We want a three-pole fuse switch disconnector for NH00 fuses. Panel builders hang their outgoing feeders on 60 mm busbars and want one unit that switches, isolates and protects a 160 A, 690 V feeder. It should show which fuse has blown and signal it remotely, on anything from 230 to 690 V, with no extra supply to wire. Plan on 30,000 a year at a factory cost under €45 without fuses.

It goes on three horizontal bars at 60 mm centres, 12 to 30 mm wide and 5 or 10 mm thick, with the board dead. A 50 N shove from a stiff cable below mustn't lift it off. Keep it within 120 mm wide, 240 high and 200 deep when closed, and 1.5 kg without fuses. The board's cover plate sits 70 mm in front of the bars' front faces. Copper cables of 6 to 70 mm² (up to 11 mm across) are tightened to 10 Nm and leave at the bottom, or on some boards at the top. Fuses follow IEC 60269-2: 78.5 mm over blades 6 mm thick, bodies up to 30 wide, 48 deep and 54 long, live grip lugs up to 25 wide, 12 W each.

People open and close it under load with one hand and no more than 200 N, 1,500 times over its life. They change fuses without tools and without touching a hot one, and can seal it closed. It has to pass IEC 60947-3 with 8 kV impulse and an 80 kA prospective fault behind the fuses, in air from -25 to 55 °C. We need IP30 on the closed front, and no live part that the standard test finger can reach when it's open.

The designer's answer:

**What the fuses and bars settle**

Live lugs 25 mm wide need 8 mm of air between them for 8 kV, so the poles stand 33 mm apart. With side walls the unit comes to 105.8 mm wide. The alternative is a slim unit with the fuses end to end. Three links take 3 × 78.5 = 235.5 mm, which leaves 4.5 mm of the allowed height for jaws and terminals. The fuses therefore stand side by side.

The cover plate's plane becomes the base's front rim. The base is 50 mm deep, which leaves 20 mm in front of the bars for the copper.

**The fuse is the switch blade**

Fixed fuses with a separate switch would need another set of contacts in every pole and a drive shaft. I put the fuses in a removable carrier and let their own blades make and break the circuit. The open carrier also gives a visible gap.

A spring mechanism would make the switching speed independent of the hand, but the €45 doesn't carry one easily. The user makes the stroke.

**A hinge to halve the pull**

I estimate 90 N on each side of a blade. At a friction of 0.3 that is 2 × 0.3 × 90 = 54 N a jaw pair. A straight pull on six pairs needs 324 N, which is too much.

With a hinge 83 mm below the middle, the upper jaws have a lever of 117 mm, the lower ones 49 and the grip 165. The pull is 3 × 54 × (117 + 49) / 165 = 163 N.

The pivots are 7 mm round with flats 5 mm apart, and the carrier's eyes have 5.4 mm slots. Slot and flats line up only near the 60 degree stop, where the carrier lifts off for changing fuses.

**Hanging on the bars**

Clamps with screws would mean tools behind the unit. Instead, two upright ribs on the back of the base carry six T-shaped claws that drop over the bars' upper edges and reach 6 mm down behind them. If the top pair alone takes a 200 N pull at the grip, each claw sees about 120 N. That acts some 5.5 mm off the stem's middle and bends it at about 120 × 5.5 / 12 = 55 MPa. Fillers set the claws for 5 mm bars and break out for 10 mm ones.

A steel hook on each feed strap presses its bar against the copper. For thick bars a 4.8 mm spacer moves from under the screw head to under the hook.

Two moulded latches with five steps spring in under the lowest bar, one step for each width from 12 to 30 mm. They are mirror images and sit 13 mm to each side of the middle. With the left one alone, a push from the right-hand cable would tip the unit, and mainly the hooks' friction would resist that. The tails stand out of the lower guard 26 mm apart, so one hand can pull both free.

**Copper, and steel to squeeze it**

Each feed strap is 15 × 4 mm, or 60 mm². The jaws are 1.5 mm copper, together 46.8 mm² at their notches, which gives 160 / 46.8 = 3.4 A/mm². Warm copper loses spring force, so a stainless spring clasps each pair. Silver plating and grease serve the 1,500 operations.

The jaws stand 57.5 mm apart inside and grip 10.5 mm of each blade.

**An arc beside a hand**

The lower blades enter first and leave last, so the circuit breaks at the top. There the leaving blade's tip passes through notches in four steel plates, which split and cool the arc. The chamber vents upward, and the wall of the grip's recess stands between the gas and the fingers. Walls of the base reach 14.7 mm in front of its rim, into grooves of the carrier between the fuses.

**The cable end**

A closed steel cage surrounds the strap and the cable. An M8 screw at 10 Nm presses with about 10 / (0.14 × 0.008) = 9 kN through a swivelling plate. The mouth is 13.6 mm wide and opens to 12 mm, which takes the 11 mm cable. The plate closes right down to the strap for the thin ones.

For a top outlet the base is turned over. The claws work both ways up, the straps have a second hook hole, and the latches change ribs.

**Hot fuses and blown fuses**

A fuse's lugs enter wide openings in the carrier and slide 6 mm into narrow slots. A latch springs up behind the lower lug. Its button lies beyond the blade's end, so the fuse slides out untouched. A quarter-turn key with an eye for a seal secures the closed carrier.

Six bronze taps touch the grip lugs and feed a monitor board on the carrier. It draws its small supply from the line through resistors. A green lamp shows supply, three red ones show the fuses, and an isolated output goes to a plug-in socket.

**Making 30,000**

The base, carrier, covers, hoods, guards and latches are moulded in flame-retardant PA6-GF30. At this volume moulds pay, and they bring snaps, hinges and claws with them. They ask for walls of about 2 mm, 0.6 degrees of draft, rounded inside corners, and slides for the side openings. Both hoods come from one mould, and the two bar latches share one with a cavity each.

Straps, jaws, springs, hooks and arc plates are stamped. The cages are sintered, because a closed frame of one section presses well. The terminal screws and pressure plates are cold headed. The window, back plate and light pipes are polycarbonate, and the monitor housing is PC-ABS.

I buy the copper rivets, M4 and tapping screws, the lock's O-ring and clip, and the fuses.

**Order of assembly**

1. Snap the lower guard on the base and screw on the bar latches.
2. Rivet jaws to the terminal straps, add springs and cages, and set the straps in from the front, with their screws from behind.
3. Rivet and spring the feed straps too, add their hooks, and set them in from behind, with their screws from the front.
4. Stake the arc plates into the upper cover; snap in both covers, the upper guard and the hoods.
5. Build the monitor, fit the fuse latches and the window to the carrier, join the two with four screws, add lock and fuses, and hang the carrier on its pivots.

**Check against the brief**

- Size: met, 105.8 × 206 × 178 mm closed, against 120 × 240 × 200.
- Mass: met, 1.72 kg less three 170 g fuses is 1.21 kg, against 1.5.
- Bars and cover plate: met, with claws at 60 mm that open 5.2 or 10.2 mm, five latch steps, and the rim 70 mm in front. A filler that has been broken out can't go back.
- 50 N from below: to be tested. A push from an outer cable, 33 mm off the middle, also tips the unit about the claws of the far rib, so the nearer latch takes 50 × 49.5 / 29.5 = 84 N. On 30 mm bars its sprung arm bends most, 84 × 6.9 / 9.1 = 64 MPa.
- Cable: met for size, 11 mm in a mouth of 13.6 × 12. For the 10 Nm, the cage's stress is still to be worked out. The top outlet needs a refit on the bench, still to be tried.
- 200 N at the grip: 163 N estimated, to be tested.
- 160 A in 55 °C air: to be tested. The terminal strap narrows to 36 mm² beside its fixing screw, 4.4 A/mm² for a few millimetres. At -25 °C the snaps and latches need testing too.
- 8 kV: the power path has 8 mm at its closest, between the widest lugs, less up to 0.4 mm for the fuses' play. The carrier's ribs between the lugs reach to the back plate and more than make that up. The board's circuit will have smaller gaps. To be tested.
- 80 kA, load switching and 1,500 operations: to be tested. The hand sets the speed, which is the weak point.
- Monitor from 230 to 690 V: to be tested, once the board, drawn bare here, has its circuit.
- Fuses: missed in part. A body that is 54 mm long right to the middle of its rear edge would strike the jaw shields as it swings. One 49 mm over its end plates, with stop faces up to 54, clears them by only 0.2 mm, and latch and hinge have 0.35 mm of play. Shields or latch must give it more room. Can you keep to such links? The full body needs a new path for the carrier, and the pull on it must be shown to stay under 200 N.
- Fuse change without tools: met, by a button and a 6 mm slide. Not touching a hot one is to be tried: the button is 9 mm below the blade's end and may need a wall between.
- Sealing: missed in part. The key's eye takes a seal or tag, but the carrier has no eye to tie it to, so the key can still be turned. The carrier and the base's rim need an eye each, in front of the cover plate, so that one wire ties them together however the key stands; their place is still to be found.
- IP30 closed: to be tested, and only for the front. The sides are IP20 and the rear is open to the bars.
- Test finger when open: missed. A round 12 mm finger enters the flared 6.6 mm blade slots by less than 2 mm, but the jointed test finger can reach the jaws' edges from within the fuse bay. Shutters that the fuses push aside must cover the jaws; their room and wear have to be worked out. The hoods also pull off by hand once the carrier is open, and the upper one bares live screws. It needs a catch that only a tool frees.
- Cost: not costed. Hand-driven switching, one hood for both ends and snapped-on covers serve it.

The open carrier isn't meant to be leant on; its hinge eyes are sized for being let go. Hands will land on it all the same, so eyes and stops must be made strong enough for that, at a load still to be worked out.

The model that follows has none of these changes yet. The shutters, the hood's catch and the stronger hinge hold up its release, and so do the seal's two eyes. So does the carrier's new path, unless you can keep to the shorter links and they get their room.

design.py (build123d, millimetres) builds the pieces and their assembly, and ends with product, the parts list, where each made piece names the folder of its shop programs. Its other words: bodies: what moves as one, the first standing still; joins: how the copies of a body hold; joints: a tree, each at 0 in the pose drawn; holds_by: the pair that keeps a setting, or hand, or load; flexible: thin and springy; stops: copies that meet at the end of a range; followers: pushed along until they touch; order: each copy with the way it comes from, and how far; show: about six seconds of the product at work; stands: false if it is held, hung or bolted down; mounted: what a wall, door or bench holds; set: formed after fitting; part_of: the larger machine; limbs: a latch, tab or flap that bends as part of its piece; yearly: how many are made in a year; spec: the ratings, loads, sizes and flows of such a product; turn: leaves its place by turning; aside: pushed off its place meanwhile; tools: tool points with their payload. Part 1 of 2:

FILE: design.py
"""Three-pole NH00 fuse switch disconnector with electronic fuse monitor, 160 A, 690 V, for 60 mm busbars."""
from collections import namedtuple
from math import cos, radians, sin, tan

from build123d import *

# Sizes run from the middle of the base's front rim: x across, y toward the busbars, z up.

DRAFT, WALL, PLAY = 0.6, 2, 0.25
SHUT_OFF = 3  # the lean of faces where the halves of a mould close on each other
WALL_R, RIB_R = WALL / 2, WALL / 4  # inside corners between walls, and at ribs and seats
POLE_PITCH = 33
POLES = (-POLE_PITCH, 0, POLE_PITCH)
PARTITION = POLE_PITCH / 2

# Base
SIDE, SIDE_IN, BASE_END, BASE_BACK = 52.9, 50.4, 89.6, 50
FLOOR, FLOOR_END, FLOOR_HALF = 48, 79, 42.5
RIM = -4  # the closed carrier rests on it
TONGUE_Y, TONGUE_Z = 46.5, 62
CORNER_X, CORNER_Z = 44.5, (60, 64)  # the floor's corners are open behind the stops and pivots
PHASE_WALL, PHASE_TIP = 2.5, -14.7  # between the fuses the phase walls reach into grooves of the carrier
HOOD_CATCH, GUARD_CATCH, CATCH_D = (3.6, 76), (41.7, 76), 4.5
VENTS, VENT_SIZE = (10.7, 14.8, 20.5, 24.6, 30.3, 34.4), (2.5, 60.5)
SIDE_WINDOW = ((10.5, 61.5), (18.5, 61.5), (22, 60), (22, 57.5), (13, 56.5))
TAB_END = 49.5
COVER_TAB = ((0, TAB_END), (0, 37.5), (5, 37.5), (5, 36.7), (11.5, 36.7), (12.6, 38.2), (18, 38.2), (22.6, 39.2), (22.6, TAB_END))

# NH00 fuse link, IEC 60269-2; bay and carrier take a body of 30 x 48, 54 over its stop faces and screw heads, and lugs 25 wide
FUSE_LENGTH, FUSE_WIDTH, BLADE, BLADE_HIGH, BLADE_Y = 78.5, 29, 6, 15, 22
LUG_Z, LUG_THICK, LUG_WIDE, LUG_ROOM = 23.5, 2, 20, 25.6
FUSE_FRONT, FUSE_BACK, LUG_Y, LUG_TIP = BLADE_Y - 33, BLADE_Y + 12.5, BLADE_Y - 35, BLADE_Y - 45

# Contact covers and arc chambers; a link's screw heads swing up to z = 29.5, its stop faces and end plates to 27.3
COVER_START, COVER_WALL, COVER_END = 29.7, 1.2, 56
SHIELD_START, SHIELD_HALF, SHIELD_Y = 27.5, 7.5, (6.4, 38.5)
BLADE_SLOT = (6.6, 43)
CHAMBER_HALF, CHAMBER_Y, CHAMBER_FLOOR, CHAMBER_END = 8.4, (-9.5, 6), 32, 52
SPLITTERS, SPLITTER_WIDE, SPLITTER_START, SPLITTER_THICK = tuple(-5.5 + 2.9 * k for k in range(4)), 13.6, 35, 1
SPLITTER_NOTCH = [(-3.8, 0), (-3.8, 5.5), (0, 8), (3.8, 5.5), (3.8, 0)]

# NH00 base, IEC 60269-2: the jaws stand 56.5 +-1.5 apart inside
JAW_GAP, JAW_REACH, LYRE_WIDE, LYRE_THICK = 57.5, 2.5, 18, 1.5
JAW_START, JAW_END = JAW_GAP / 2, BLADE_Y + 4
LYRE_START = JAW_START + JAW_REACH
LYRE_Z = LYRE_START + LYRE_WIDE / 2
SPRING_Y, NOTCH_DEEP = 16.5, JAW_REACH + 2.4

# Straps and their fixing
STRAP_Y, STRAP_THICK, FEED_WIDE, TAIL_WIDE = 41, 4, 15, 13
STRAP_BACK, RAILS = STRAP_Y + STRAP_THICK, (TAIL_WIDE / 2 + 0.3, TAIL_WIDE / 2 + 2.8)
FIX_Z, PAD_END, TAIL_START, TAIL_END, POCKET_Z = 54, 60, LYRE_START - 1, 78, (12.5, 60.5)
RIVET_D, RIVET_HOLE, RIVETS = 3, 3.2, (-4.5, 4.5)
SCREW_D, SCREW_HOLE, PILOT_D, PILOT_Z = 4, 4.5, 4, 29.2
TAPPING_D, TAPPING_PILOT, TAPPING_HOLE = 2.9, 2.45, 3.2

# 60 mm busbar system, set for bars 12 to 30 x 5; for bars 10 thick the claws' fillers break out and the spacers go under the hooks
BAR_Y, BAR_PITCH, BAR_THICK, BAR_WIDTHS = 70, 60, 5, (12, 15, 20, 25, 30)
CLAWS, CLAW_STEM, CLAW_THICK, CLAW_PLAY, CLAW_DEEP, CLAW_BACK = (BAR_PITCH, 0, -BAR_PITCH), 4, 3.2, 0.2, 6, 17
BAR_EDGES = tuple(z - CLAW_STEM / 2 for z in CLAWS)
SPACER_THICK, SPACER_D = 4.8, 7.5
HOOK_WIDE, HOOK_THICK, HOOK_X, HOOK_SCREW, FORK_GAP, FORK_ROOT = 20, 1.2, -2.5, 5, 8, 9.5
HOOK_HOLES = HOOK_SCREW - CLAW_STEM / 2  # to each side of a claw: one for the bottom outlet, one for the top
PAWL_X, PAWL_WIDE, PAWL_BOSS, PAWL_ARM, PAWL_ROOT = CLAW_THICK / 2 - PARTITION - 0.1, 4, 6.5, (66.7, 69.6), (9.5, -9.5)
PAWL_SCREWS, PAWL_STEPS, PAWL_TAIL, PAWL_END = ((57, 5.5), (57, -5.5)), (1.3, 2.7, 4.2, 5.9, 7.7), (60, 62.8), -104

# Box terminal for 6 to 70 mm2
CAGE_Z, CAGE_LONG, CAGE_HALF, CAGE_ROOF, CAGE_FLOOR = -69, 16, 9.3, 25.5, 4.7
CLAMP_D, CLAMP_PITCH, CLAMP_LONG, CLAMP_HEAD, CLAMP_KEY = 8, 1.25, 21.5, (11, 5), 6
PLATE_D, PLATE_THICK, PLATE_HOLE, PLATE_SINK = 13, 3.5, 4.2, (6.2, 1.5)
PIN_D, PIN_LONG, PIN_HEAD = 4, PLATE_THICK - PLATE_SINK[1] + 0.15, (5.6, 1)
CLAMP_TRAVEL = STRAP_Y - CAGE_ROOF - PLATE_THICK

# Hinge: slotted eyes on flatted pivots, which part only when the carrier is open
PIVOT, PIVOT_D, PIVOT_FLATS, PIVOT_END = (13.3, -83), 7, 5, 44.4
OPENING, ARM_ANGLE, EYE_R = 60, 60, 8.5
LIFT_ANGLE = ARM_ANGLE + OPENING
CHEEK_X, CHEEK_RADII = (43, 47.5), (19.5, 34.5)
STOP_LUG, STOP_LEAD = ((15, 25), (-5, -1.5)), 2  # the lug lies along and across the cheek's arm
CATCH_X, CATCH_Z, CATCH_NOSE = (47.3, 49.9), (58, 61.4), ((49.5, 11), (51.1, 13), (49.5, 17))

# Hoods and rear guards
HOOD_END, HOOD_WALL, HOOD_BACK, HOOD_EDGE, HOOD_FOOT = 97.2, 1.8, 45, 39, 85.6
PANEL_HALF, PANEL_Y, PANEL_END, PANEL_START = 51.9, -3.4, 92.2, 40
CHEEK_SLOT, CHEEK_SLOT_END = (41.4, 50.7), 75.5
GUARD_HALF, GUARD_Y, SOLE_Y = 51, (TONGUE_Y, 67.7), (68.7, 94.2)
UPPER_FOOT, LOWER_FOOT, FOOT_THICK, FOOT_LIP = 75.7, 102.6, 2.3, 3
LIFT = LOWER_FOOT + FOOT_THICK

# Carrier
CARRIER_HALF, CARRIER_TOP, CARRIER_BOTTOM, BAY_HALF = 51.7, 89, -74, 41
FRONT, CROWN_R, CROWN_Z, RAIL_RISE = -40, 1350, 65, 2.5
GRIP_Y, GRIP_BACK, GRIP_Z, GRIP_RIBS, RIB_PITCH = -41.4, -37.4, 75.3, 20, 4
GROOVES = tuple(-7.3 - k * RIB_PITCH for k in range(9))
PANE_TOP, PANE_FOOT, PLATE_HALF, PLATE_BOTTOM = 44.3, 32.7, 40.4, -62.5
PANE_TONGUES, TONGUE_REACH = (-35, 0, 35), 2
DECK_Y, DECK_Z, HEEL_Y = (LUG_Y + 0.2, FUSE_FRONT - 0.2), (-44, 33.5), -30
FUSE_SLIDE, LATCH_HALF, LATCH_Y, LATCH_TOOTH = 6, 7.5, (LUG_TIP - 2.2, LUG_TIP), 1.5
LATCH_SCREW, BUTTON_Y, BUTTON_Z = 13.5, -5.5, (-57, -48)
LOCK_X, LOCK_Z, LOCK_SEAT, LOCK_D = 22.5, 49.3, -34.5, 4
SLEEVE_END, BIT_Y, BIT_SIZE = -23, (CHAMBER_Y[1], CHAMBER_Y[1] + 3), (2, 7.4)
RING_CORD, RING_ROOM = 1.5, 1.1  # a squeezed O-ring keeps the lock where it is turned
CLIP_Y, CLIP_GROOVE, CLIP_D, CLIP_THICK = SLEEVE_END + RING_ROOM, 3.2, 7, 0.6  # DIN 6799

# Monitor
MONITOR_HALF, MONITOR_TOP, MONITOR_BOTTOM = 43.2, 36.3, -46
FACE_TOP, FACE_TILT, FACE_HALF = (-83.5, 30), 2.6, 35
SHROUD_X, SHROUD_BOTTOM = (-16, 1.5), -51
LAMPS, LAMP_Z, LAMP_D = tuple(7.7 + 8 * k for k in range(4)), -39.7, 3.2
PIPE_TIP, PIPE_SEAT, PIPE_COLLAR, PIPE_SLEEVE = -80.4, -70, 4.8, 5.6
BOARD_Y, BOARD_THICK, BOARD_HALF, BOARD_Z = -54, 1.6, 40.6, (-43.4, 32.9)  # the housing's walls place it
BOARD_SIDE = [(BOARD_HALF - WALL_R, BOARD_Z[0]), (BOARD_HALF, BOARD_Z[0] + WALL_R), (BOARD_HALF, BOARD_Z[1] - WALL_R), (BOARD_HALF - WALL_R, BOARD_Z[1])]
BOARD_EDGE = BOARD_SIDE + [(-x, z) for x, z in BOARD_SIDE[::-1]]  # its cut corners clear the housing's round ones
POSTS, POST_SEAT, POST_HOLE = [(x, z) for z in (12, -30.5) for x in (-PARTITION, PARTITION)], -33, 3.4
TAP_REACH, TAP_CRANK, TAP_TAIL, TAP_PITCH, TAP_HOLE = 6, 10, (0.8, 3), 2.54, 1
TAPS = [(x, z + TAP_REACH) for z in (LUG_Z, -LUG_Z) for x in POLES]

# Bent strips: the corners of the middle line in a plane, thickness, inner radius, width
Strip = namedtuple("Strip", "plane path thick radius wide")
THROAT = (BLADE + LYRE_THICK) / 2
JAW = [(6.8, -LYRE_THICK / 2), (THROAT, -18.5), (THROAT, -30.5), (THROAT + 1.2, -33.75)]
LYRE = Strip(Plane.XY, [(-x, y) for x, y in JAW[::-1]] + JAW, LYRE_THICK, 1.5, LYRE_WIDE + JAW_REACH)
LEG = [(8, 6.2), (-3.5, 4.7), (-6.1, 5.8)]
SPRING = Strip(Plane.ZX, [(z, -x) for z, x in LEG[::-1]] + LEG, 0.8, 3.2, 11)
HOOK = Strip(Plane.YZ, [(HOOK_THICK / 2, 0.5), (HOOK_THICK / 2, 16), (18.5, 15), (2.4, -2.8), (5.9, -9.4)], HOOK_THICK, 4.8, HOOK_WIDE)
KNEE = (LUG_TIP - BOARD_Y + 3.5, -TAP_REACH - LUG_THICK / 2 - 0.1)
TAP = Strip(Plane.YZ, [(-TAP_TAIL[1], 0), (8.5, 0), (14, -TAP_CRANK), (21, -TAP_CRANK), KNEE, (KNEE[0] + 2, KNEE[1] - 0.6)], 0.4, 1, TAP_PITCH + TAP_TAIL[0])
PAD_Y, RUN_Y, FOOT_Y, RISER_Z = STRAP_Y + STRAP_THICK / 2, (59, 55.5), BAR_Y - STRAP_THICK / 2, 17
FEEDS = [Strip(Plane.YZ, [(PAD_Y, PAD_END), (PAD_Y, RISER_Z), *way], STRAP_THICK, 4, FEED_WIDE) for way in (
    [(RUN_Y[0], RISER_Z), (RUN_Y[0], CLAWS[0] - 22), (FOOT_Y, CLAWS[0] - 16), (FOOT_Y, CLAWS[0] + 13)],
    [(FOOT_Y, RISER_Z), (FOOT_Y, CLAWS[1] - 14)],
    [(RUN_Y[1], RISER_Z - 4), (RUN_Y[1], CLAWS[2] + 22), (FOOT_Y, CLAWS[2] + 17), (FOOT_Y, CLAWS[2] - 14)])]

CUT, ANY = Mode.SUBTRACT, (-200, 200)
PLANES = {"x": Plane.YZ, "y": Plane.XZ, "z": Plane.XY}
FORWARD, BACKWARD, UPSIDE_DOWN = (90, 0, 0), (-90, 0, 0), (0, 180, 0)
UP = (Align.CENTER, Align.CENTER, Align.MIN)
DOWN = (Align.CENTER, Align.CENTER, Align.MAX)


def about(half, middle=0):
    return middle - half, middle + half


def span(u, v, mode=Mode.ADD):
    """A rectangle between two pairs of sizes."""
    with Locations((sum(u) / 2, sum(v) / 2)):
        Rectangle(abs(u[1] - u[0]), abs(v[1] - v[0]), mode=mode)


def outline(*corners, mode=Mode.ADD):
    add(Face(Wire.make_polygon(corners)), mode=mode)


def pull(sketch, axis, start, end, mode=Mode.ADD, draft=DRAFT):
    """Extrudes a sketch of the other two coordinates along an axis; it narrows from start to end by the draft."""
    solid = Part([Solid.extrude_taper(face, (0, 0, abs(end - start)), draft) if draft else Solid.extrude(face, (0, 0, abs(end - start)))
                  for face in sketch.sketch_local.faces()])
    way = -1 if axis == "y" else 1
    if way * (end - start) < 0:
        solid = solid.mirror(Plane.XY)
    return add(PLANES[axis].offset(way * start) * solid, mode=mode)


def block(x, y, z, axis, mode=Mode.ADD, draft=DRAFT):
    """A drafted box: along the axis it narrows from the first size of that pair to the second."""
    u, v, along = {"x": (y, z, x), "y": (x, z, y), "z": (x, y, z)}[axis]
    with BuildSketch() as foot:
        span(u, v)
    return pull(foot, axis, *along, mode, draft)


def pins(places, d, axis, start, end, mode=Mode.ADD, draft=DRAFT):
    """Round bosses or cored holes."""
    with BuildSketch() as rounds:
        with Locations(*places):
            Circle(d / 2)
    return pull(rounds, axis, start, end, mode, draft)


def pocket(x, y, z, axis, radius):
    """Cuts a drafted box with all its edges rounded but those of its mouth."""
    n = "xyz".index(axis)
    with BuildPart() as box:
        block(x, y, z, axis)
        fillet([e for e in box.edges() if abs(tuple(e.center())[n] - (x, y, z)[n][0]) > 0.1], radius)
    add(box.part, mode=CUT)


def round_inside(part, radius, longer, x=ANY, y=ANY, z=ANY):
    """Rounds the inside corners that are longer than this and lie between these sizes."""
    normals, corners = {}, []
    for face in part.faces():
        for edge in face.edges():
            if edge.length > longer and all(low - 0.1 < v < high + 0.1 for t in (0, 1) for v, (low, high) in zip(edge @ t, (x, y, z))):
                normal = face.normal_at(edge @ 0.5)
                if normals.setdefault(edge, normal).cross(normal).dot(edge % 0.5) > 0.5:
                    corners.append(edge)
    fillet(corners, radius)


def bent(strip):
    with BuildSketch(strip.plane) as edge:
        with BuildLine():
            FilletPolyline(*strip.path, radius=strip.radius + strip.thick / 2)
        trace(line_width=strip.thick)
    extrude(edge.sketch, strip.wide / 2, both=True)


def stud(place, start, end, front, rear):
    """A round catch for a hole in the base's side, with ramps of these lengths at its front and rear edges."""
    r = CATCH_D / 2 - 0.1
    with BuildPart() as catch:
        pins([place], 2 * r, "x", start, end, draft=0)
        with BuildSketch() as ramps:
            with Locations((0, place[0])):
                outline((start, -r - 0.3), (end, front - r), (end, r - rear), (start, r + 0.3))
        pull(ramps, "z", *about(CATCH_D, place[1]), Mode.INTERSECT, 0)
    return catch.part


def base_room():
    """The base's inside: drawn from the front in the middle, and from the rear behind the pivots."""
    with BuildPart() as room:
        block(about(SIDE_IN), (RIM, FLOOR), about(BASE_END + 5), "y")
        for side in (-1, 1):
            for end in (-1, 1):
                with BuildPart():
                    for wall, draft, mode in ((SIDE_IN + 0.6, DRAFT, Mode.ADD), (SIDE + 5, SHUT_OFF, Mode.INTERSECT)):
                        block((side * CORNER_X, side * wall), (BASE_BACK, RIM), (end * CORNER_Z[0], end * (BASE_END + 8)), "y", mode, draft)
    return room.part


def claw_rib():
    """Lies across all three busbars and hangs on them, either way up, by its T-shaped claws, which take the pull of switching"""
    thin, thick = BAR_THICK + CLAW_PLAY, 2 * BAR_THICK + CLAW_PLAY
    with BuildSketch() as claw:
        with Locations((BAR_Y, CLAW_STEM / 2)):
            outline((-1, -CLAW_STEM), (CLAW_BACK, -CLAW_STEM), (CLAW_BACK, 4), (thick + 1, CLAW_DEEP), (thick, CLAW_DEEP - 1), (thick, 0), (-1, 0))
            outline((thin, 1), (thick - 1.2, 1), (thick - 1.2, CLAW_DEEP), (thin + 1.5, CLAW_DEEP), (thin, CLAW_DEEP - 1.5))  # filler
            span((thin, thick), about(1, CLAW_DEEP / 2))
        mirror(about=Plane.XZ)
    with BuildPart() as rib:
        block(about(CLAW_THICK / 2), (BASE_BACK, BAR_Y + CLAW_BACK), about(FLOOR_END), "y")
        with BuildSketch() as side:
            outline((BASE_BACK, -78), (BAR_Y - CLAW_PLAY, -72), (BAR_Y - CLAW_PLAY, 72), (BASE_BACK, 78))
            with Locations(*[(0, z) for z in CLAWS]):
                add(claw.sketch)
            with Locations(*PAWL_SCREWS):
                Circle(TAPPING_HOLE / 2, mode=CUT)
        pull(side, "x", -CLAW_THICK, CLAW_THICK, Mode.INTERSECT, 0)
        for z in CLAWS:  # a post stiffens each stem
            block((0, 3.7), (BASE_BACK, BAR_Y + CLAW_BACK - 1), about(CLAW_STEM / 2 + 0.15, z), "y")
    return rib.part


def make_base():
    pivot = (PIVOT[0], -PIVOT[1])
    lean = (BASE_END - TONGUE_Z) * tan(radians(DRAFT))  # the guard's drafted tongue bears all along this edge
    with BuildPart() as base:
        # One quarter of the tray
        with BuildSketch() as side:
            outline((0, 0), (BASE_BACK, 0), (BASE_BACK, TONGUE_Z), (TONGUE_Y + lean, TONGUE_Z), (TONGUE_Y, BASE_END), (5, BASE_END), (1, HOOD_FOOT - 0.2), (0, HOOD_FOOT - 0.2))
        pull(side, "x", 0, SIDE, draft=0)
        block((SIDE_IN - 1, CARRIER_HALF), (0, RIM), (0, 33), "y", draft=0)
        block((SIDE_IN, SIDE), (0, RIM), (11, 15.5), "y", draft=0)
        add(base_room(), mode=CUT)
        block((0, CORNER_X + PLAY), (FLOOR, BASE_BACK), CORNER_Z, "y", draft=0)
        block((0, FLOOR_HALF), (FLOOR, BASE_BACK), (TONGUE_Z, FLOOR_END), "y", draft=0)
        with BuildSketch() as pivot_stud:
            with Locations(Location(pivot, -LIFT_ANGLE)):
                Circle(PIVOT_D / 2)
                Rectangle(PIVOT_D + 1, PIVOT_FLATS, mode=Mode.INTERSECT)
        pull(pivot_stud, "x", SIDE, PIVOT_END, draft=0)
        with BuildSketch() as shoulder_and_stop:
            with Locations(Location(pivot, -LIFT_ANGLE)):
                Circle(5)
                span((5, 30), (-20, -STOP_LUG[1][1]))
            span((0, 10), (62.4, 71), Mode.INTERSECT)
            with Locations(pivot):
                Circle(5)
        pull(shoulder_and_stop, "x", SIDE, CHEEK_X[1] + 0.3, draft=0)
        with BuildSketch() as lead_in:
            with Locations((CHEEK_X[1] + 0.3, 0)):
                outline((0, 0), (1.5, 0), (0, STOP_LEAD))
        pull(lead_in, "z", TONGUE_Z, FLOOR_END, CUT, 0)
        for y in (6.9, 21.5):  # a pad ties the pivot to the stop
            block((SIDE_IN - 1.4, SIDE - 1), (PIVOT[0], y), (70.8, BASE_END - 0.2), "y")
        with BuildSketch() as openings:
            outline(*SIDE_WINDOW)
            fillet(openings.vertices(), 1)
            with Locations(*[(y, 0) for y in VENTS]):
                Rectangle(*VENT_SIZE)
            with Locations(HOOD_CATCH, GUARD_CATCH):
                Circle(CATCH_D / 2)
            with Locations((HOOD_CATCH[0], 0), (GUARD_CATCH[0], 0)):
                Circle(1.1)
            with Locations((4, 20), (6.6, 13.2), (38.5, 13.2), (45, 13.2)):
                SlotOverall(6, 4, rotation=90)
            with Locations((4.4, 60.5)):
                SlotOverall(6, 2.6, rotation=100)
            # The cover's notch, and the slit that frees the catch under it
            add(Face(Wire.make_polygon(COVER_TAB).offset_2d(PLAY, Kind.INTERSECTION)))
            outline((0, 34.4), (26, 32.4), (26, 33.4), (0, 35.4))
        pull(openings, "x", SIDE, SIDE_IN - 1, CUT, 0)
        pins([pivot], 2.6, "x", SIDE, PIVOT_END + 1.5, CUT)
        block(about(0.75, PARTITION), (WALL + 1, -1), (COVER_END + 0.3, FLOOR_END - 1), "y")  # the phase wall rises to the hood
        mirror(about=Plane.XY)
        # Phase walls
        block(about(PHASE_WALL / 2, PARTITION), (FLOOR, WALL + 0.5), about(FLOOR_END - 0.5), "y")
        block(about(0.75, PARTITION), (WALL + 0.5, PHASE_TIP), about(COVER_START - PLAY), "y")
        add(Pos(PARTITION, 0) * claw_rib())
        mirror(about=Plane.YZ)
        block(about(FLOOR_HALF), (BASE_BACK, BASE_BACK + WALL), (-FLOOR_END, CAGE_Z + CAGE_LONG / 2 + WALL), "y", draft=0)
        round_inside(base, WALL_R, 10, y=(FLOOR, BASE_BACK + WALL))
        for z in about(COVER_START - 0.6):  # sills close the fuse bays under the covers' walls
            block(about(SIDE_IN), (FLOOR, STRAP_Y - WALL), about(0.85, z), "y")
        # A pocket takes the feed strap from behind; the terminal strap lies between two rails and its cage in a well, which take the screw's torque
        well = about(CAGE_LONG / 2 + PLAY, CAGE_Z)
        for x in POLES:
            block(about(10, x), (FLOOR, STRAP_Y - WALL), (POCKET_Z[0] - WALL, POCKET_Z[1] + WALL), "y")
            block(about(RAILS[1], x), (FLOOR, STRAP_BACK), (well[1] + RIB_R + PLAY, -LYRE_Z - 7.4), "y")
            block(about(RAILS[1], x), (FLOOR, STRAP_BACK), about(0.8, -LYRE_Z), "y")
            for side in (-1, 1):
                block([x + side * rail for rail in RAILS], (FLOOR, STRAP_Y + 1), (well[1] + RIB_R + PLAY, -COVER_START), "y")
        round_inside(base, RIB_R, WALL, about(SIDE_IN), (STRAP_Y - WALL, FLOOR), about(CORNER_Z[1]))
        for x in POLES:
            pocket(about(FEED_WIDE / 2 + RIB_R, x), (BASE_BACK, STRAP_Y), POCKET_Z, "y", RIB_R)
            pocket(about(RAILS[1] - WALL, x), (BASE_BACK + WALL_R, STRAP_BACK + WALL), about(4.7, -FIX_Z), "y", RIB_R)
            block(about(FEED_WIDE / 2, x), (STRAP_Y + RIB_R, STRAP_Y - WALL), (JAW_START - PLAY, LYRE_START + LYRE_WIDE + 0.4), "y", CUT, 0)
            block(about(9, x), (FLOOR, STRAP_BACK), (0.2 - FLOOR_END, well[0]), "y")
            block(about(CAGE_HALF + 0.2, x), (FLOOR, BASE_BACK), well, "y", CUT, 0)
        with BuildSketch() as floor_holes:
            with GridLocations(POLE_PITCH, 2 * FIX_Z, 3, 2):
                Circle(SCREW_HOLE / 2)
            for side in (-1, 1):
                with Locations((37 * side, -4), (25 * side, -4), (36 * side, -4 - 9 * side)):
                    SlotOverall(9, 5.5)
                with Locations((33 * side, -4 + 9 * side)):
                    SlotOverall(17, 5.5)
            with Locations((-7, -5), (-7, -16)):
                Rectangle(6, 7)
        pull(floor_holes, "y", BASE_BACK + WALL_R, STRAP_Y - WALL, CUT, 0)
    return base.part


def jaw_channels():
    """The hollows of a cover's shields; they are open to the rear, so that the cover slides on over the jaws."""
    with BuildPart() as channels:
        for x in POLES:
            block(about(SHIELD_HALF - COVER_WALL, x), (SHIELD_Y[0], STRAP_Y), (CHAMBER_FLOOR, JAW_START - PLAY), "z", draft=SHUT_OFF)
    return channels.part


def blade_slots(upper):
    """Narrow enough to stop a 12 mm finger, and flared at the cover's front to lead the blades in."""
    half, (front, floor) = BLADE_SLOT[0] / 2, (CHAMBER_Y[0], CHAMBER_FLOOR) if upper else (0, COVER_START + COVER_WALL)
    flank = [(half + 1.5, -1.5), (half + 0.7, 1), (half + 0.7, 3)]
    with BuildPart() as slots:
        for x in POLES:
            block(about(half, x), (front, JAW_END), (SHIELD_START, floor), "z")
            with BuildSketch() as mouth:
                with Locations((x, front)):
                    outline(*flank, (0, 10), *[(-u, v) for u, v in flank[::-1]])
            pull(mouth, "z", SHIELD_START, BLADE_SLOT[1], draft=SHUT_OFF)
    return slots.part


def make_cover(upper, staked=True):
    """Touch guard over three lyres. The upper one holds the arc chambers and the lock's keeper."""
    root = COVER_START + COVER_WALL
    flange = TAB_END - (3.5 if upper else 7.7)  # the hinge cheeks lift off past the lower one
    with BuildPart() as cover:
        block(about(SIDE_IN - 0.7), (-0.2, SHIELD_Y[1]), (COVER_START, root), "z", draft=0)
        block(about(CHEEK_X[0] - 0.7), (-0.2, WALL + 0.3), (root, COVER_END), "z")
        block(about(SIDE_IN - 0.7), (-0.2, WALL + 0.3), (root, flange), "z")
        with BuildSketch() as tab:
            outline(*COVER_TAB)
        for side in (-1, 1):
            with BuildPart():
                block((side * SIDE_IN, side * SIDE), (0, COVER_TAB[-1][0]), (36, TAB_END), "z")
                block((side * (SIDE_IN - 2), side * SIDE), (0, WALL + 0.2), (36, TAB_END), "z")
                pull(tab, "x", 0, side * SIDE, Mode.INTERSECT, 0)
            block(about(1.3, side * PARTITION), (WALL + 0.5, STRAP_Y), (COVER_START, root), "z", CUT, 0)
        for x in POLES:  # a shield with a ramped front stands over the edges of each pair of jaws
            with BuildPart():
                block(about(SHIELD_HALF, x), (0, SHIELD_Y[1]), (COVER_START, SHIELD_START), "z", draft=SHUT_OFF)
                split(bisect_by=Plane((0, SHIELD_Y[0], SHIELD_START), z_dir=(0, 1, 2)))
        if upper:
            for x in about(PARTITION):  # forks lap the carrier's phase ribs
                for prong in about(2.1, x):
                    block(about(0.9, prong), (DECK_Y[1] + 0.4, 1), (COVER_START, COVER_END - 0.5), "z")
            for x in POLES:
                block(about(CHAMBER_HALF, x), CHAMBER_Y, (COVER_START, CHAMBER_END), "z")
                block(about(5.6, x), (CHAMBER_Y[0] + 1.8, CHAMBER_Y[1] + 1), (CHAMBER_END, CHAMBER_FLOOR), "z", CUT)
                with BuildSketch() as grooves:
                    for y in SPLITTERS:
                        span(about(SPLITTER_WIDE / 2 + PLAY, x), about(SPLITTER_THICK / 2 + PLAY, y))
                pull(grooves, "z", CHAMBER_END, SPLITTER_START, CUT)
                block(about(SPLITTER_WIDE / 2 + PLAY, x), (-1, 3), (COVER_END, CHAMBER_END), "z", CUT)  # gas vent
                inner, high = (6.1, 0.8) if staked else (7.1, 1.6)  # two lips are hot-staked over the splitter plates
                for side in (-1, 1):
                    block((x + side * inner, x + side * 8.1), (SPLITTERS[0] - 1, SPLITTERS[-1] + 1), (CHAMBER_END, CHAMBER_END + high), "z", draft=0)
            block((LOCK_X - 4, LOCK_X - BIT_SIZE[0] / 2 + 0.15), (1, BIT_Y[1]), (root, LOCK_Z - BIT_SIZE[0] / 2), "z")  # the lock's stop
            block((LOCK_X - 4, LOCK_X - 1.5), (1, CHAMBER_Y[1]), (root, CHAMBER_END), "z")  # its keeper
            block(about(LOCK_D / 2 + 0.4, LOCK_X), (CHAMBER_Y[0], BIT_Y[0] + 0.5), (COVER_END, LOCK_Z - BIT_SIZE[1] / 2 - 1), "z", CUT)
        add([jaw_channels(), blade_slots(upper)], mode=CUT)
    return cover.part


def make_upper_cover(staked=True):
    return make_cover(True, staked)


def make_lower_cover():
    return make_cover(False)


def make_hood():
    inside = HOOD_END - HOOD_WALL
    with BuildPart() as hood:
        block(about(SIDE), (0, HOOD_BACK), (HOOD_FOOT, HOOD_END), "z")
        block(about(PANEL_HALF), (PANEL_Y, 1), (PANEL_START, PANEL_END), "z")
        fillet([e for e in hood.faces().sort_by(Axis.Y)[0].edges() if e.center().Z > PANEL_START + 1], 0.8)
        block(about(SIDE - HOOD_WALL), (HOOD_WALL, HOOD_BACK + 1), (HOOD_FOOT, inside), "z", CUT)
        block(about(PANEL_HALF - 1.4), (PANEL_Y + HOOD_WALL, 5), (PANEL_START, PANEL_END - HOOD_WALL), "z", CUT)
        with BuildSketch() as seat:
            outline((0, PANEL_START), (BASE_BACK, PANEL_START), (BASE_BACK, BASE_END + 0.2), (5, BASE_END + 0.2), (0.9, HOOD_FOOT), (0, HOOD_FOOT))
        for side in (-1, 1):
            block(about(0.9, side * PARTITION), (1, 22.5), (inside, FLOOR_END - 0.2), "z")  # carries the phase wall on
            # Ribs inside the base's walls, with catches for its holes
            block((side * 48.2, side * 51), (PANEL_Y + 1.5, 1), (PANEL_END - 1, HOOD_CATCH[1]), "z")
            block((side * 48.2, side * 52), (0.5, 6.5), (inside, HOOD_CATCH[1] - 3), "z")
            pull(seat, "x", side * (SIDE_IN - 0.15), side * SIDE, CUT, 0)
            pins([HOOD_CATCH], CATCH_D, "x", side * (SIDE_IN - 0.15), side * (SIDE_IN + 0.7), draft=45)  # a cone, which a pull of about 20 N frees
            block((side * CHEEK_X[0], side * CHEEK_SLOT[1]), (PANEL_Y - 1, 1.2), (PANEL_START, CHEEK_SLOT_END), "z", CUT)
            block((side * CHEEK_SLOT[0], side * CHEEK_X[1]), (PANEL_Y - 2, 1.2), (COVER_END, CHEEK_SLOT_END), "z", CUT, SHUT_OFF)
        block(about(CHEEK_X[1]), (PANEL_Y - 1, 1), (PANEL_START, COVER_END), "z", CUT)
        pins([(0, PANEL_Y - 48.5)], 100, "z", PANEL_END + 1, PANEL_END - 2.5, CUT, 0)  # nail notch
        block(about(5.5), (-1, 0), (PANEL_END, PANEL_END - 3), "z", CUT, 0)
        with BuildSketch() as break_outs:
            span(about(51), (HOOD_EDGE, HOOD_BACK))
            for x in POLES:
                add(Pos(x, 0) * break_out())
            for side in (-1, 1):
                span(about(1.5, side * PARTITION), (24, 34))
                span((side * 44, side * 50.5), (31, 32.2))
                span((side * 49.3, side * 51), (31, HOOD_EDGE))
        pull(break_outs, "z", HOOD_END, inside, CUT, 0)
        with BuildSketch() as fins:
            for x, foot, top in [(x, 9.7, 7.5) for x in POLES] + [(x, 4.2, 3.8) for x in about(PARTITION)]:
                outline((x - foot, HOOD_END), (x + foot, HOOD_END), (x + top, HOOD_END + 4), (x - top, HOOD_END + 4))
            fillet(fins.vertices().group_by(Axis.Y)[-1], 1)
        pull(fins, "y", HOOD_EDGE - 1.5, HOOD_EDGE, draft=0)
    return hood.part


def break_out():
    """The slots round and in one ribbed cable break-out."""
    with BuildSketch() as slots:
        with BuildLine(mode=Mode.PRIVATE):
            bow = ThreePointArc((-11.3, 9.5), (0, 3), (11.3, 9.5))
        SlotArc(bow, 1.5)
        outline((-12.5, 11.7), (-9.5, 14.5), (9.5, 14.5), (12.5, 11.7), (12.5, 13.7), (10, 16), (-10, 16), (-12.5, 13.7))
        with Locations((-4.2, 10.4), (4.2, 10.4)):
            Rectangle(5, 1.5)
        with Locations((0, 27.5)), GridLocations(0, RIB_PITCH, 1, 5):
            Rectangle(14, 1.4)
        for side in (-1, 1):
            span((side * 9.8, side * 12.2), (18, 32.6))
            span((side * 9.8, side * 12.2), (35, HOOD_EDGE))
    return slots.sketch


def make_guard(foot, lip):
    """Reach-round guard: a slotted plate behind the hood, and a slotted foot beside the busbars."""
    under = HOOD_END - WALL
    with BuildPart() as guard:
        with BuildSketch() as plate:
            span((0, GUARD_HALF), GUARD_Y)
            span((44, 48.3), (50.5, 63), CUT)
            outline((39.3, GUARD_Y[1]), (39.3, 66), (42, 66), (44, GUARD_Y[1]), mode=CUT)
            for y in (49.7, 55.7, 61.7):
                span((1.5, 20.5), about(1.5, y), CUT)
                span((26.5, 36), about(1.5, y), CUT)
        pull(plate, "z", under, HOOD_END, draft=0)
        block((39.3, 41.5), GUARD_Y, (HOOD_END, HOOD_END - 0.7), "z", CUT, 0)  # break-off groove
        with BuildSketch() as sole:
            span((0, GUARD_HALF), SOLE_Y)
            span((44, 48), (75, 84.5), CUT)
            for y in (76, 82, 88):
                span((1.5, 20.5), about(1.5, y), CUT)
                span((26.5, 36), about(1.5, y), CUT)
        pull(sole, "z", foot, foot + FOOT_THICK, draft=0)
        block((GUARD_HALF - WALL, GUARD_HALF), GUARD_Y, (under, BASE_END + 0.5), "z")
        # The tongue fills the base's rear corner; its ear snaps into the side wall from within
        block((GUARD_HALF - WALL, SIDE), (GUARD_Y[0], BASE_BACK + 0.2), (BASE_END, TONGUE_Z + 0.5), "z")
        block((GUARD_HALF - WALL, SIDE_IN + 0.35), (GUARD_CATCH[0] - 3.5, TONGUE_Y + 1), (BASE_END, GUARD_CATCH[1] - 3.5), "z")
        block((GUARD_HALF - WALL + 0.1, GUARD_HALF - 0.1), (GUARD_Y[0] + 0.1, BASE_BACK + 0.2), (BASE_END, BASE_END + 0.5), "z", draft=0)
        add(stud(GUARD_CATCH, SIDE_IN, SIDE_IN + 1.2, 2, 0.1))
        mirror(about=Plane.YZ)
        block(about(GUARD_HALF), (SOLE_Y[0], BAR_Y - 0.1), lip, "z", draft=0)
        start, end = (HOOD_END, foot) if foot < HOOD_END else (under, foot + FOOT_THICK)
        with BuildSketch() as riser:
            outline((GUARD_Y[1] - 1.4, start), (GUARD_Y[1] + 0.6, start), (SOLE_Y[0] + 0.6, end), (SOLE_Y[0] - 1.4, end))
        pull(riser, "x", -37.8, 37.8, draft=0)
        round_inside(guard, WALL_R, 50, y=(GUARD_Y[0], GUARD_Y[1] - 1))
        for level in (under, lip[0]):
            round_inside(guard, RIB_R, 20, z=(level, level))
        for side in (-1, 1):
            block((side * 37.8, side * 39.3), GUARD_Y, (HOOD_END, HOOD_END + 0.6), "z", draft=0)
    return guard.part


def make_upper_guard():
    return make_guard(UPPER_FOOT, (UPPER_FOOT + FOOT_THICK, UPPER_FOOT + FOOT_THICK + FOOT_LIP))


def make_lower_guard():
    with BuildPart() as guard:
        add(make_guard(LOWER_FOOT, (LOWER_FOOT, LOWER_FOOT - FOOT_LIP)))
        for side in (-1, 1):  # for the bar latches' tails
            block((side * (PAWL_X - 0.7), side * (PAWL_X + PAWL_WIDE + 0.7)), (50, 62), (HOOD_END, HOOD_END - WALL), "z", CUT, 0)
    return guard.part


def make_bar_latch():
    """Locks the switch on the busbars: one of its steps springs in under the lowest bar. Pulled forward by its tail, it lets go"""
    (front, back), edges = PAWL_ARM, [BAR_EDGES[2] - wide - 0.4 for wide in BAR_WIDTHS]
    heel = edges[-1] - 1.8
    with BuildPart() as latch:
        with BuildSketch() as side:
            span((PAWL_SCREWS[0][0] - 4, back), PAWL_ROOT)
            span(PAWL_ARM, (PAWL_ROOT[1], heel))
            fillet(side.vertices().sort_by_distance((front, PAWL_ROOT[1], 0))[0], 3)
            for edge, step in zip(edges, PAWL_STEPS):  # undercut, so that a load draws them in
                outline((back, heel), (BAR_Y + step, heel), (BAR_Y + step, edge), (back, edge - step / 5))
            span((PAWL_TAIL[0], front), (heel, heel + 3))
            span(PAWL_TAIL, (heel, PAWL_END))
        pull(side, "x", 0, PAWL_WIDE)
        block((0, PAWL_BOSS), PAWL_ARM, (heel, PAWL_ROOT[0]), "x")
        pins(PAWL_SCREWS, 6.2, "x", PAWL_WIDE, PAWL_BOSS)
        pins(PAWL_SCREWS, TAPPING_PILOT, "x", 0, PAWL_BOSS, CUT)
    return latch.part


def make_right_bar_latch():
    """The bar latch's mirror image, for the right-hand rib."""
    return make_bar_latch().mirror(Plane.YZ)


def crown(inset, rise=0):
    """All that lies behind the carrier's arched front, set back by inset; the rails rise toward their outer edges."""
    r, edge = CROWN_R - inset, BAY_HALF + 3 * (CARRIER_HALF - BAY_HALF)
    with BuildPart() as drum:
        with BuildSketch():
            outline((-edge, r - 100), (edge, r - 100), (edge, r + 3 * rise), (BAY_HALF, r), (-BAY_HALF, r), (-edge, r + 3 * rise))
        revolve(axis=Axis.X, revolution_arc=20)
    return Location((0, FRONT + CROWN_R, CROWN_Z), (170, 0, 0)) * drum.part


def carrier_blank(inset):
    """The carrier's outer form; with an inset, the limit of its cores."""
    with BuildPart() as blank:
        with BuildSketch() as side:
            with BuildLine():
                heel = ThreePointArc((-39, -58.7), (-26, -69.5), (-10, -73.7))
                Polyline(heel @ 1, (RIM + inset, CARRIER_BOTTOM), (RIM + inset, CARRIER_TOP), (-50, CARRIER_TOP), (-50, -40), heel @ 0)
            make_face()
            if inset:
                offset(amount=-inset, kind=Kind.INTERSECTION)
        pull(side, "x", -CARRIER_HALF, CARRIER_HALF, draft=0)
        add(crown(inset, RAIL_RISE), mode=Mode.INTERSECT)
    return blank.part


def finger_recess(grow):
    with BuildPart() as recess:
        with BuildSketch() as scoop:
            with BuildLine():
                floor = FilletPolyline((-45, 51.7), (-7.2, 70.3), (-6.7, 95), radius=18)
                Polyline(floor @ 1, (-45, 95), floor @ 0)
            make_face()
            if grow:
                offset(amount=grow, kind=Kind.INTERSECTION)
        pull(scoop, "x", -BAY_HALF - 2, BAY_HALF + 2, draft=0)
        if not grow:  # its sides open both forward and upward
            for side in (-1, 1):
                split(bisect_by=Plane((side * (BAY_HALF - 0.2), FRONT, GRIP_Z), z_dir=(-side, -0.011, 0.011)))
    return recess.part


def side_grooves():
    """The pattern that cores out the carrier's side rails."""
    with BuildSketch() as pattern:
        for k, y in enumerate(GROOVES):
            runs = [(83.2, 86.7), (51 if k == 8 else -36.5, 74)] + [(-72, -47.5)] * (k < 7)
            for run in runs:
                span(about(1, y), run)
        span((GROOVES[6] - 1, GROOVES[2] + 1), (26.6, 43.5), CUT)
        span(about(1, GROOVES[4]), (30, 40))
        for y in (GROOVES[2] - 2, GROOVES[5] - 2):
            with Locations((y, 35)):
                Rectangle(3.6, 3.2)
                with GridLocations(RIB_PITCH, 8, 2, 2):
                    Rectangle(2, 2.2)
        for z in (78.6, -42):
            with Locations((-20.3, z)):
                with GridLocations(20, 0, 2, 1):
                    Circle(3.5)
                with GridLocations(0, 4.2, 1, 2):
                    Rectangle(9, 2.6)
        with Locations((-37.8, 78.6)), GridLocations(0, 4.2, 1, 2):
            Rectangle(3.6, 2.6)
    return pattern.sketch


def lug_seats():
    """One pole's two keyholes for the NH00 grip lugs"""
    neck = BLADE / 2 + 0.2
    with BuildSketch() as seats:
        with Locations((0, LUG_Z), (0, -LUG_Z)):
            span(about(neck), (-LUG_THICK / 2, FUSE_SLIDE))
            span(about(LUG_ROOM / 2), about(1.8, FUSE_SLIDE))
        span(about(neck), (LUG_Z - 2.5, LUG_Z))  # room for the lugs' tolerance: the lower one alone places the fuse
    return seats.sketch


def lock_keyhole():
    with BuildSketch() as keyhole:
        with Locations((LOCK_X, LOCK_Z)):
            Circle(LOCK_D / 2 + PLAY)
            Rectangle(BIT_SIZE[0] + 0.5, BIT_SIZE[1] + 0.4)
    return keyhole.sketch


def lanes(half, rib=0.7):
    """The three poles' widths between the carrier's phase ribs."""
    return (-half, -PARTITION - rib), about(PARTITION - rib), (PARTITION + rib, half)


def carrier_room():
    """The carrier's hollow, open to the rear"""
    with BuildPart() as room:
        for half, depth, z in ((BAY_HALF, FRONT, (DECK_Z[1] + 1.5, CARRIER_TOP - 14)), (CHEEK_X[0], HEEL_Y, (CARRIER_BOTTOM, DECK_Z[0] - WALL))):
            for x in lanes(half):
                block(x, (RIM, depth), z, "y")
        add(carrier_blank(WALL), mode=Mode.INTERSECT)
        add(finger_recess(WALL), mode=CUT)
        fillet([e for e in room.edges() if e.center().Y < RIM - 0.1 and (e.center().Y > HEEL_Y - 1 or e.center().Z > LOCK_Z)], WALL_R)
        for half, z in ((48.7, (-34, 48)), (BAY_HALF + 1, (DECK_Z[1], CHAMBER_END + 3))):
            for x in lanes(half):
                block(x, (RIM, DECK_Y[1]), z, "y")
        block(about(BAY_HALF), (RIM, DECK_Y[1]), (DECK_Z[0], COVER_START + 2.5), "y")
        for side in (-1, 1):
            block(about(1.15, side * PARTITION), (DECK_Y[1], PHASE_TIP - 0.5), about(COVER_START + 1.3), "y")  # groove for the base's phase wall
            for z in about(LUG_Z):  # the outer fuses' lugs reach into the rails
                block((side * (BAY_HALF - 1), side * (POLE_PITCH + LUG_ROOM / 2 + 0.7)), (DECK_Y[1], LUG_TIP - 0.5), (z - 2.7, z + FUSE_SLIDE + 2.5), "y", draft=3)
    return room.part

def make_carrier():
    keyholes = lug_seats()
    with BuildPart() as carrier:
        add(carrier_blank(0))
        fillet([e for e in carrier.edges() if abs(e.center().X) > CARRIER_HALF - 0.1 and e.center().Y < RIM - 1], 0.5)
        add(finger_recess(0), mode=CUT)
        with BuildSketch() as grip:
            outline((GRIP_Y, GRIP_Z + 0.1), (GRIP_BACK, GRIP_Z), (GRIP_BACK + 0.2, GRIP_Z), (GRIP_BACK, 86), (-39.6, CARRIER_TOP), (GRIP_Y, CARRIER_TOP))
            fillet(grip.vertices().group_by(Axis.X)[0], 0.6)
        pull(grip, "x", -46.2, 46.2, draft=0)
        with BuildSketch() as grip_ribs:
            with Locations((0, -37.5)), GridLocations(RIB_PITCH, 0, GRIP_RIBS, 1):
                Rectangle(1.4, 4)
        pull(grip_ribs, "z", GRIP_Z, CARRIER_TOP - 0.7)
        with BuildPart(mode=CUT):  # the seat of window and back plate
            block(about(BAY_HALF), (FRONT - 5, -28), (CARRIER_BOTTOM, PANE_TOP), "y", draft=0)
            add(crown(WALL + 0.1), mode=CUT)
            for x in about(PARTITION):  # bars between the panes
                block(about(1.05, x), (-28, FRONT - 5), (PANE_FOOT + 2.7, PANE_TOP), "y", CUT, 0)
        for x in lanes(BAY_HALF, 1):
            pocket(x, (FRONT, DECK_Y[0]), DECK_Z, "y", WALL_R)
        for x in about(PARTITION):  # the backs of the phase grooves
            block(about(2.5, x), (DECK_Y[0], PHASE_TIP - WALL), (POSTS[-1][1], DECK_Z[1]), "y")
        for z in about(LUG_Z):  # ribs beside the lug seats
            block(about(BAY_HALF), (DECK_Y[0], LUG_TIP + 3), about(0.8, z - 4.5), "y")
        round_inside(carrier, RIB_R, 10, y=(DECK_Y[0], DECK_Y[0]))
        # Cups for the monitor's screws
        pins(POSTS, 10, "y", DECK_Y[0], POST_SEAT)
        pins(POSTS, 8, "y", FRONT, POST_SEAT, CUT)
        pins(POSTS, 6.8, "y", DECK_Y[1], POST_SEAT + WALL, CUT)
        pins(POSTS, POST_HOLE, "y", POST_SEAT + WALL, POST_SEAT, CUT, 0)
        for x in POLES:  # a boss for each fuse latch, and an opening for its button
            pins([(x, LATCH_SCREW)], 6.4, "y", DECK_Y[0], LATCH_Y[1])
            pins([(x, LATCH_SCREW)], TAPPING_PILOT, "y", LATCH_Y[1], DECK_Y[0] - 1, CUT)
            block(about(LATCH_HALF + 0.4, x), (FRONT, LATCH_Y[1] + PLAY), (BUTTON_Z[0] - 1.5, DECK_Z[0] + 1), "y", CUT)
        round_inside(carrier, RIB_R, 15, y=(DECK_Y[0], DECK_Y[0]), z=about(4, LATCH_SCREW))
        add(carrier_room(), mode=CUT)
        round_inside(carrier, WALL_R, 70, y=(DECK_Y[1], DECK_Y[1]))
        with BuildPart(mode=CUT):  # grooves, shallower where the fuses and the cheeks need the room
            with BuildSketch() as grooves:
                add(side_grooves())
            pull(grooves, "x", CARRIER_HALF, BAY_HALF + 2.5)
            block((0, 50.3), (DECK_Y[1] - 1.9, 0), (-37, 50), "x", CUT, 0)
            block((0, CHEEK_X[1]), (FRONT, 0), (CARRIER_BOTTOM, -46.5), "x", CUT, 0)
            for z in about(LUG_Z):
                block((0, 48), (LUG_TIP - WALL, 0), (z - 4.2, z + FUSE_SLIDE + 4), "x", CUT, 0)
            add(carrier_blank(1.5), mode=Mode.INTERSECT)
            mirror(about=Plane.YZ)
        with BuildPart():  # hook-shaped hinge cheeks with their stop lugs
            with BuildSketch() as cheek:
                with Locations(Location(PIVOT, ARM_ANGLE)):
                    Circle(CHEEK_RADII[1])
                    Circle(CHEEK_RADII[0], mode=CUT)
                    span((-WALL, CHEEK_RADII[1]), (-EYE_R, CHEEK_RADII[1]), Mode.INTERSECT)
                    span((0, CHEEK_RADII[0] + 1), about(EYE_R))
                    Circle(EYE_R)
                throat = Location(PIVOT, ARM_ANGLE) * Pos(CHEEK_RADII[0], EYE_R)
                fillet(cheek.vertices().sort_by_distance(throat.position)[0], 2.4)
                with Locations(Location(PIVOT, ARM_ANGLE)):
                    Circle(PIVOT_D / 2 + 0.15, mode=CUT)
                    span((-EYE_R, 0), about(PIVOT_FLATS / 2 + 0.2), CUT)
                span((FRONT, RIM), about(100), CUT)
            pull(cheek, "x", *CHEEK_X, draft=0)
            block(about(CHEEK_X[0] + 0.4), (RIM + 42, RIM), about(100), "y", CUT)
            with BuildSketch() as lug:
                with Locations(Location(PIVOT, ARM_ANGLE)):
                    span(*STOP_LUG)
            pull(lug, "x", CHEEK_X[1], SIDE_IN - 0.4, draft=0)
            block(CATCH_X, (RIM, CATCH_NOSE[-1][1]), CATCH_Z, "y")  # its nose clicks into the base's side window
            with BuildSketch() as nose:
                outline(*CATCH_NOSE)
            pull(nose, "z", CATCH_Z[0] + PLAY, CATCH_Z[1] - PLAY, draft=0)
            mirror(about=Plane.YZ)
        with BuildSketch() as seats:
            with Locations(*[(x, 0) for x in POLES]):
                add(keyholes)
        pull(seats, "y", DECK_Y[0] - RIB_R, DECK_Y[1], CUT, 0)
        # The lock's recess, with a cradle each side of the key and a split sleeve behind it
        block(about(8.7, LOCK_X), (FRONT + 1.5, LOCK_SEAT + WALL), (PANE_TOP, LOCK_Z + 5.2), "y")
        with BuildSketch() as recess:
            with Locations((LOCK_X, LOCK_Z)):
                RectangleRounded(14, 8.2, 1.5)
        pull(recess, "y", FRONT, LOCK_SEAT, CUT, 3)
        for side in (-1, 1):
            pins([(LOCK_SEAT, LOCK_Z)], 3.6, "x", LOCK_X + side * 4, LOCK_X + side * 7.5, draft=0)
        pins([(LOCK_X, LOCK_Z)], LOCK_D + 3, "y", LOCK_SEAT + WALL, SLEEVE_END)
        with BuildSketch() as keyhole:
            add(lock_keyhole())
        pull(keyhole, "y", SLEEVE_END, LOCK_SEAT, CUT)
    return carrier.part


def make_fuse_latch():
    """Its two teeth spring up behind a fuse's lower lug. The button, beyond the blade's end, sinks them, and the fuse slides out untouched"""
    front, back = LATCH_Y
    lug = LUG_THICK / 2 - LUG_Z
    with BuildPart() as latch:
        block(about(LATCH_HALF), LATCH_Y, (BUTTON_Z[0], LATCH_SCREW + 3.5), "y", draft=0)
        block(about(LATCH_HALF), (back, LUG_TIP + LATCH_TOOTH), (lug + 0.2, lug + FUSE_SLIDE + 1.5), "y")
        block(about(LATCH_HALF), (back, BUTTON_Y), BUTTON_Z, "y")
        round_inside(latch, WALL_R, 10, z=BUTTON_Z)
        pocket(about(LATCH_HALF - 1.8), (front, BUTTON_Y - WALL), (BUTTON_Z[0] + 1.8, BUTTON_Z[1] - 1.8), "y", WALL_R)
        fillet(latch.edges().group_by(Axis.Y)[-1], WALL)
        block(about(TAP.wide / 2 + 0.7), (LUG_TIP + LATCH_TOOTH, front), about(FUSE_SLIDE + 2, lug), "y", CUT)  # the voltage tap passes here
        pins([(0, LATCH_SCREW)], TAPPING_HOLE, "y", front, back, CUT, 0)
    return latch.part


def make_lock():
    """Quarter-turn key with an eye for a tag; its bit turns behind the upper cover"""
    with BuildPart() as lock:
        with BuildSketch() as wing:
            span((FRONT + 0.3, LOCK_SEAT), about(3.2))
            fillet(wing.vertices().group_by(Axis.X)[0], 2.6)
            with Locations((LOCK_SEAT - 2.7, 0)):
                Circle(0.8, mode=CUT)
        pull(wing, "x", -1.8, 1.8, draft=0)
        pins([(0, 0)], LOCK_D, "y", LOCK_SEAT, BIT_Y[0], draft=0)
        pins([(0, 0)], CLIP_D, "y", CLIP_Y - 0.1, CLIP_Y + CLIP_THICK, CUT, 0)
        pins([(0, 0)], CLIP_GROOVE, "y", CLIP_Y - 0.1, CLIP_Y + CLIP_THICK, draft=0)
        block(about(BIT_SIZE[0] / 2), BIT_Y, about(BIT_SIZE[1] / 2), "y", draft=0)
    return lock.part


def make_window():
    """Three smoked panes on a bar that the monitor holds down."""
    face, back = FRONT + 0.3, FRONT + 0.3 + WALL
    with BuildPart() as window:
        with BuildSketch() as panes:
            span(about(BAY_HALF - PLAY), (PANE_FOOT, PANE_TOP - 0.1))
            for x in about(PARTITION):
                span(about(1.25, x), (PANE_FOOT + 2.5, PANE_TOP), CUT)
        pull(panes, "y", back, face, draft=0)
        for x in PANE_TONGUES:  # they hook behind the carrier's band
            block(about(3, x), (back, back + 1.5), about(TONGUE_REACH, PANE_TOP), "y", draft=0)
    return window.part


def make_back_plate():
    """Closes the monitor and carries its board."""
    with BuildPart() as plate:
        block(about(PLATE_HALF), (FRONT - 1, -30), (PLATE_BOTTOM, PANE_FOOT - 0.15), "y", draft=0)
        add(crown(0.1), mode=Mode.INTERSECT)
        pins([(-33, PLATE_BOTTOM)], 3.4, "x", *about(PLATE_HALF), draft=0)  # rounded lower edge
        add(crown(WALL + 0.1), mode=CUT)
        # Posts, and openings for the voltage taps
        for x, z in POSTS:
            middle = FRONT + 1 + (z - CROWN_Z) ** 2 / (2 * CROWN_R)
            pins([(x, z)], 7, "y", middle, BOARD_Y)
            pins([(x, z)], 7, "y", middle, POST_SEAT)
        pins(POSTS, POST_HOLE + 0.3, "y", POST_SEAT, BOARD_Y, CUT)
        with BuildSketch() as openings:
            with Locations(*TAPS):
                span(about(3), (-TAP_CRANK - TAP.thick / 2, -3))
        pull(openings, "y", FRONT - 1, -30, CUT, 0)
    return plate.part


def monitor_form(inset):
    """The monitor's outside, or with an inset its inside."""
    half, (face, brow) = MONITOR_HALF - inset, FACE_TOP
    with BuildPart() as form:
        with BuildSketch(Plane((0, face + inset, brow), x_dir=(1, 0, 0), z_dir=(0, -sin(radians(FACE_TILT)), cos(radians(FACE_TILT))))):
            with BuildLine():
                front = FilletPolyline((-50, 7), (-FACE_HALF - 1, 0), (FACE_HALF + 1, 0), (50, 7), radius=6)
                Polyline(front @ 1, (50, 60), (-50, 60), front @ 0)
            make_face()
        extrude(amount=100, both=True)
        with BuildPart(mode=Mode.INTERSECT):
            block(about(half), (-30, -90), (MONITOR_BOTTOM + inset, 45), "y")
            with BuildSketch() as roof:
                with BuildLine():
                    slope = ThreePointArc((-30, MONITOR_TOP + 0.3 - inset), (-62, 34.3 - inset), (-90, brow - 2 - inset))
                    Polyline(slope @ 1, (-90, 50), (-30, 50), slope @ 0)
                make_face()
            pull(roof, "x", -50, 50, CUT, 0)
    return form.part
